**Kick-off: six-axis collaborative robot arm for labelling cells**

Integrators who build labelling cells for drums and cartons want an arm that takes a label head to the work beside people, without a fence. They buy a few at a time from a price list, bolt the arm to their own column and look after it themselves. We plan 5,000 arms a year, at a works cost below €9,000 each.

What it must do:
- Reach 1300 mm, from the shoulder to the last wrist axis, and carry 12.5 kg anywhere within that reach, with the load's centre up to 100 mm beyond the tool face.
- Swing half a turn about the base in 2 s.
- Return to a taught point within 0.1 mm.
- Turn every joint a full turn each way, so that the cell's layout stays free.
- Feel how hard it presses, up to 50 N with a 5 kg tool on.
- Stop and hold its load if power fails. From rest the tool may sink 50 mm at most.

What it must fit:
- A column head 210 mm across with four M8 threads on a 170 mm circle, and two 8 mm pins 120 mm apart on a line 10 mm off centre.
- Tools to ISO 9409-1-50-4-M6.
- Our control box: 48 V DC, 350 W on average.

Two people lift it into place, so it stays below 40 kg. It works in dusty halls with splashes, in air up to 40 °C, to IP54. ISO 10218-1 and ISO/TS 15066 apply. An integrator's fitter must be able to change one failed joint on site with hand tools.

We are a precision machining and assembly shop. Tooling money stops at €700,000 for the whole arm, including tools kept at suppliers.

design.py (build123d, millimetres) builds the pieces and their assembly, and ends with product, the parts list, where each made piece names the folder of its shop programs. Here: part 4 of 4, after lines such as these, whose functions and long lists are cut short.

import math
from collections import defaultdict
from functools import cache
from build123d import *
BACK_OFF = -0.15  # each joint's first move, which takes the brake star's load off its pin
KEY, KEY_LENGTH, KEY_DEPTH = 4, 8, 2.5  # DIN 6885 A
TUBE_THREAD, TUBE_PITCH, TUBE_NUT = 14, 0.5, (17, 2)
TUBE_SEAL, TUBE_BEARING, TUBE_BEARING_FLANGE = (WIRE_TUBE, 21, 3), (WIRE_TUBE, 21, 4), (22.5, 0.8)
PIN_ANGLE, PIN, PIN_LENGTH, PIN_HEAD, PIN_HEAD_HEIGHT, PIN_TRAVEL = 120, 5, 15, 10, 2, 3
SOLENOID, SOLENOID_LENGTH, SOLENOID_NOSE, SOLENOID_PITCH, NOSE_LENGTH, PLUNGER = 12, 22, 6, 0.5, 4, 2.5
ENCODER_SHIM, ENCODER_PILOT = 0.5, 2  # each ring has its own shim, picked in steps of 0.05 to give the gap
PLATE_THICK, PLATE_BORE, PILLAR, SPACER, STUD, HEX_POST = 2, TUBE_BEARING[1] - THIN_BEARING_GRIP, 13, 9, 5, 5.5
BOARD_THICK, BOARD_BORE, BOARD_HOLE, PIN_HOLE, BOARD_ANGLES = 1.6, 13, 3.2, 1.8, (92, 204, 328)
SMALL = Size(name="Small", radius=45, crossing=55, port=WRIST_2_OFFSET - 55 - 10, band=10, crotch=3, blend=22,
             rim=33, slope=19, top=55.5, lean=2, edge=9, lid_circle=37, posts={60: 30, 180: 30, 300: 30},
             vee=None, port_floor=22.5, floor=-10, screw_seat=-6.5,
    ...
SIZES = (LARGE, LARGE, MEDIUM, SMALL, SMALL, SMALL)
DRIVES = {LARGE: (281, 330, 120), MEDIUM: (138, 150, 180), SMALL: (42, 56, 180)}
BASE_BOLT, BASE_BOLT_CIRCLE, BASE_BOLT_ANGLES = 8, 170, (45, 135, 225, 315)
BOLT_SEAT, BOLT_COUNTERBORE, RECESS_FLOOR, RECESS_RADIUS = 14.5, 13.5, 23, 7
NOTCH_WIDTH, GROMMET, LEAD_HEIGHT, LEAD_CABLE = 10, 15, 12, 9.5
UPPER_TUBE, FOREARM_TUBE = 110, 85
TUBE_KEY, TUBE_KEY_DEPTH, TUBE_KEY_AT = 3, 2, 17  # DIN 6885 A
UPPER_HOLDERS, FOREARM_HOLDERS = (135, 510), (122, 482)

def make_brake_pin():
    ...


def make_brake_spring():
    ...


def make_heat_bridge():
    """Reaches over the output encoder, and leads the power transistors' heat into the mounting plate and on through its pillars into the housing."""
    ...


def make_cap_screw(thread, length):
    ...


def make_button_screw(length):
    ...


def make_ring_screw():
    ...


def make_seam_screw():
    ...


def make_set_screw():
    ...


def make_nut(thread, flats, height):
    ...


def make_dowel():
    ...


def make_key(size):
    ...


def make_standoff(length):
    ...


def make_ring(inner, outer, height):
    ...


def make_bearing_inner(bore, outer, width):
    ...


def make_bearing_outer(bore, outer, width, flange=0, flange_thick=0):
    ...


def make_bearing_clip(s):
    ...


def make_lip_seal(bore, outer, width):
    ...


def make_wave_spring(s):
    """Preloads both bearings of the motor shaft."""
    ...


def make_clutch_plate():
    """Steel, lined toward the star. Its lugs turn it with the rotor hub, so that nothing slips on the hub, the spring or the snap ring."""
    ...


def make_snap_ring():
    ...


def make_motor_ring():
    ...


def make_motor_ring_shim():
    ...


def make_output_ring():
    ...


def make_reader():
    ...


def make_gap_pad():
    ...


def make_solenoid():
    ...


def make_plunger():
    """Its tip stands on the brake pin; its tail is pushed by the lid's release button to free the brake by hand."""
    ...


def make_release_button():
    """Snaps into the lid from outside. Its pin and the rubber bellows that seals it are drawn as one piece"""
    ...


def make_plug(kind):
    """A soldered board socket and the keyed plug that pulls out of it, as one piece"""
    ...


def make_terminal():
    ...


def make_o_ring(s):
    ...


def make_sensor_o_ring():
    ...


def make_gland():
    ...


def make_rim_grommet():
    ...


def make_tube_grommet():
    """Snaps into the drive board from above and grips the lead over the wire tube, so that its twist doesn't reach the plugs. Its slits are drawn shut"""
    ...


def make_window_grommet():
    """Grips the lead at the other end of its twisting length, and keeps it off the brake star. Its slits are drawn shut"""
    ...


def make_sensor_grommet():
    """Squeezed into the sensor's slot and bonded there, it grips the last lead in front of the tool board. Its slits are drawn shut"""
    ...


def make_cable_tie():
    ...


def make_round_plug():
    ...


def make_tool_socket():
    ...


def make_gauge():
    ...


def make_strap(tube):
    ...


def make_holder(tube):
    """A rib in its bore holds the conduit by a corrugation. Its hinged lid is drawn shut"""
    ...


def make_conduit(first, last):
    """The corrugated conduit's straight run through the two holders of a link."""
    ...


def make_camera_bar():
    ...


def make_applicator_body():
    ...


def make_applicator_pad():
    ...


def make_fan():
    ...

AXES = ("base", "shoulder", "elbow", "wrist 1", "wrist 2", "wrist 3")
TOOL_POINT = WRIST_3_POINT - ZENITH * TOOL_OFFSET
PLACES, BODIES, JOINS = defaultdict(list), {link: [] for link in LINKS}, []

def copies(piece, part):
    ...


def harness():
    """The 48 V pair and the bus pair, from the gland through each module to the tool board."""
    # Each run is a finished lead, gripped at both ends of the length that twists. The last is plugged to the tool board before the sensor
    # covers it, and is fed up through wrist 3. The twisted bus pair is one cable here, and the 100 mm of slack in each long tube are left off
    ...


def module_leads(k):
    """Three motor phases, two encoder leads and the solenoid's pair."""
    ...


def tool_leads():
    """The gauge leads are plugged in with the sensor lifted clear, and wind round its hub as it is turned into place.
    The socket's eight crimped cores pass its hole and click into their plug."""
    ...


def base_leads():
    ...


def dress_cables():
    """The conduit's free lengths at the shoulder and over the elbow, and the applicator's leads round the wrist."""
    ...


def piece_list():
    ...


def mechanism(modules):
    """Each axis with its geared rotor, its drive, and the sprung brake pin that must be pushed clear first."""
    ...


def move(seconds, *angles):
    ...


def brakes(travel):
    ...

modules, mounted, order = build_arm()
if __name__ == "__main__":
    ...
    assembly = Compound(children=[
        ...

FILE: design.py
        *copies("Small bearing inner ring", make_bearing_inner(*SMALL.bearing)),  # Small bearing inner ring
        *copies("Small lip seal", make_lip_seal(*SMALL.seal)),  # Small lip seal
        *copies("Small preload washer", make_wave_spring(SMALL)),  # Small preload washer
        *copies("Small bearing circlip", make_bearing_clip(SMALL)),  # Small bearing circlip
        *copies("Small lid O-ring", make_o_ring(SMALL)),  # Small lid O-ring
        *copies("Brake pin", make_brake_pin()),  # Brake pin
        *copies("Brake spring", make_brake_spring()),  # Brake spring
        *copies("Snap ring", make_snap_ring()),  # Snap ring
        *copies("Solenoid", make_solenoid()),  # Solenoid
        *copies("Solenoid plunger", make_plunger()),  # Solenoid plunger
        *copies("Solenoid nut", make_nut(SOLENOID_NOSE, 8, NOSE_LENGTH - PLATE_THICK)),  # Solenoid nut
        *copies("Release button", make_release_button()),  # Release button
        *copies("Nut M3", make_nut(3, HEX_POST, 2.4)),  # Nut M3
        *copies("Tube bearing outer ring", make_bearing_outer(*TUBE_BEARING, *TUBE_BEARING_FLANGE)),  # Tube bearing outer ring
        *copies("Tube bearing inner ring", make_bearing_inner(*TUBE_BEARING)),  # Tube bearing inner ring
        *copies("Tube nut", make_nut(TUBE_THREAD, *TUBE_NUT)),  # Tube nut
        *copies("Clutch plate", make_clutch_plate()),  # Clutch plate
        *copies("Heat bridge", make_heat_bridge()),  # Heat bridge
        *copies("Thermal pad", make_gap_pad()),  # Thermal pad
        *copies("Window grommet", make_window_grommet()),  # Window grommet
        *copies("Motor terminal", make_terminal()),  # Motor terminal
        *copies("Sensor O-ring", make_sensor_o_ring()),  # Sensor O-ring
        *copies("Key", make_key(KEY)),  # Key
        *copies("Tube key", make_key(TUBE_KEY)),  # Tube key
        *copies("Set screw", make_set_screw()),  # Set screw
        *copies("Tube seal", make_lip_seal(*TUBE_SEAL)),  # Tube seal
        *copies("Tube grommet", make_tube_grommet()),  # Tube grommet
        *copies("Sensor grommet", make_sensor_grommet()),  # Sensor grommet
        *copies("Cable tie", make_cable_tie()),  # Cable tie
        *copies("Motor encoder ring", make_motor_ring()),  # Motor encoder ring
        *copies("Output encoder ring", make_output_ring()),  # Output encoder ring
        *copies("Motor ring shim", make_motor_ring_shim()),  # Motor ring shim
        *copies("Output ring shim", make_ring(TUBE_THREAD + 0.1, TUBE_NUT[0], ENCODER_SHIM)),  # Output ring shim
        *copies("Encoder reader", make_reader()),  # Encoder reader
        *copies("Power plug", make_plug("Power")),  # Power plug
        *copies("Motor plug", make_plug("Motor")),  # Motor plug
        *copies("Signal plug", make_plug("Signal")),  # Signal plug
        *copies("Brake plug", make_plug("Brake")),  # Brake plug
        *copies("Sensor plug", make_plug("Sensor")),  # Sensor plug
        *copies("Gauge plug", make_plug("Gauge")),  # Gauge plug
        *copies("Tool plug", make_plug("Tool")),  # Tool plug
        *copies("Standoff 5", make_standoff(5)),  # Standoff 5
        *copies("Standoff 9", make_standoff(9)),  # Standoff 9
        *copies("Standoff 13", make_standoff(13)),  # Standoff 13
        *copies("Standoff 20", make_standoff(20)),  # Standoff 20
        *copies("Standoff 28", make_standoff(28)),  # Standoff 28
        *copies("Standoff 30", make_standoff(30)),  # Standoff 30
        *copies("Standoff 33", make_standoff(33)),  # Standoff 33
        *copies("Standoff 35", make_standoff(35)),  # Standoff 35
        *copies("Screw M2x4", make_cap_screw(2, 4)),  # Screw M2x4
        *copies("Screw M3x25", make_cap_screw(3, 25)),  # Screw M3x25
        *copies("Screw M4x30", make_cap_screw(4, 30)),  # Screw M4x30
        *copies("Screw M5x16", make_cap_screw(5, 16)),  # Screw M5x16
        *copies("Screw M5x20", make_cap_screw(5, 20)),  # Screw M5x20
        *copies("Screw M5x35", make_cap_screw(5, 35)),  # Screw M5x35
        *copies("Screw M5x40", make_cap_screw(5, 40)),  # Screw M5x40
        *copies("Screw M6x16", make_cap_screw(6, 16)),  # Screw M6x16
        *copies("Button screw M3x5", make_button_screw(5)),  # Button screw M3x5
        *copies("Button screw M3x6", make_button_screw(6)),  # Button screw M3x6
        *copies("Base bolt", make_cap_screw(BASE_BOLT, BOLT_SEAT)),  # Base bolt
        *copies("Ring screw", make_ring_screw()),  # Ring screw
        *copies("Lid screw", make_button_screw(8)),  # Lid screw
        *copies("Seam screw", make_seam_screw()),  # Seam screw
        *copies("Dowel", make_dowel()),  # Dowel
        *copies("Tool socket", make_tool_socket()),  # Tool socket
        *copies("Strain gauge", make_gauge()),  # Strain gauge
        *copies("Cable gland", make_gland()),  # Cable gland
        *copies("Earth lug", make_ring(BOARD_HOLE, 8, 2)),  # Earth lug
        *copies("Rim grommet", make_rim_grommet()),  # Rim grommet
        *copies("Ferrite", make_ring(LEAD_CABLE, 23, 32)),  # Ferrite
        *copies("Base plug", make_round_plug()),  # Base plug
        *copies("Upper arm conduit holder", make_holder(UPPER_TUBE)),  # Upper arm conduit holder
        *copies("Upper arm strap", make_strap(UPPER_TUBE)),  # Upper arm strap
        *copies("Forearm conduit holder", make_holder(FOREARM_TUBE)),  # Forearm conduit holder
        *copies("Forearm strap", make_strap(FOREARM_TUBE)),  # Forearm strap
        *copies("Upper arm conduit", make_conduit(*UPPER_HOLDERS)),  # Upper arm conduit
        *copies("Forearm conduit", make_conduit(*FOREARM_HOLDERS)),  # Forearm conduit
        *copies("Camera bar", make_camera_bar()),  # Camera bar
        *copies("Applicator body", make_applicator_body()),  # Applicator body
        *copies("Applicator pad", make_applicator_pad()),  # Applicator pad
        *copies("Applicator fan", make_fan()),  # Applicator fan
    ])
    product = {
        "name": "Six-axis collaborative robot arm",
        "yearly": 5000,
        "pieces": piece_list(),
        "bodies": BODIES,
        "joins": JOINS,  # all screws and nuts but the lids' are also set with threadlocker
        **mechanism(modules),
        "tools": [{"on": "Tool flange-1", "at": TOOL_POINT, "payload_kg": 12.5}],  # held at full stretch for long: 11 kg, its centre within 100 mm of the tool face
        # Rails
        #   48 V, 13 A (20 A for a moment): control box with its fuse and braking resistor, base plug, gland, then the red and black pair (AWG 14, thin-wall ETFE) from board to board on XT30 plugs.
        #   12 V, 0.6 A: each drive board's step-down converter, which runs only while the board's monitor pulses it; gate drivers and brake solenoid.
        #   3.3 V, 0.15 A: each board's second step-down converter (both bear 65 V and switch at 400 kHz); controller, monitor, bus transceiver, current amplifiers, encoder readers, strain gauges.
        #   24 V, 2 A: the tool board's step-down converter, which the board's controller stops when a shunt shows too much current; tool socket,
        #     1 A on contacts 5 and 8, and 1 A more on 7 and 6.
        #   Earth: from the gland to its own screw in the base's roof.
        # Each joint, on its own drive board
        #   motor: three-phase bridge, blue, green and yellow leads; at the joint's peak torque 23 A (large, 0.19 Nm/A) and
        #     15 A (medium, 0.13 Nm/A) on a 24 A terminal block, 6 A (small, 0.13 Nm/A) on a 10 A plug
        #   brake solenoid: low-side switch with freewheel diode, "brake" plug (three ways, the middle one empty, so that no bus lead fits it), orange pair;
        #     0.5 A for 0.1 s, then held at 45% duty, 1.2 W
        #   motor encoder and output encoder: SSI inputs, "motor encoder" and "output encoder" plugs, grey four-core leads; the motor's
        #     closes the position loop, and the output's tells the motor's turn at start-up and cross-checks it
        #   bus: RS-485 transceiver behind a TVS array, its driver held off by a pull-down, as on the tool board; "port bus" and "centre bus" plugs, white twisted pair
        # Tool board: six full bridges, two on each spoke's six-core lead, on its converter's differential inputs; the tool socket's inputs and outputs on the eight-core lead.
        # The stop button is on the pendant: the motors slow the arm, then the control box ends its run telegram and cuts the 48 V.
        #   Each joint stops on two channels when the telegram or the other channel fails, even while a turning motor feeds the rail: the
        #   controller shuts the gate drivers and the brake switch, and the monitor lets the 12 V die under both. The pins then spring in.
        "cables": [*base_leads(), *harness(), *(lead for k in range(6) for lead in module_leads(k)), *tool_leads(), *dress_cables()],
        "order": order,
        "show": [move(0.2, *6 * [BACK_OFF]), brakes(PIN_TRAVEL), move(0.6, 0, 5, -1, -4, 0, 0), move(0.8, 0, -25, 22, 3, 0, 0), move(1.9, -150, -42, 52, -10, -80, -60),
                 move(0.6, -140, -36, 46, -10, -90, -60), move(1, -150, -45, 40, 5, 0, 45), move(2.2, 0, 0, 0, 0, 0, 0), brakes(0)],
        "stands": False,
        "part_of": "labelling cell",
        "mounted": mounted,
        "carries": [{"on": ["Tool flange-1"], "newtons": 123}],
        "spec": {"grams": 33500, "volts": 48, "watts": 350, "ip": 54, "mates": [["Base-1", "PCD 170"], ["Tool flange-1", "PCD 50"]],
                 "loads": [{"joint": name, "newton_metres": DRIVES[s][1]} for name, s in zip(AXES, SIZES)]},
    }
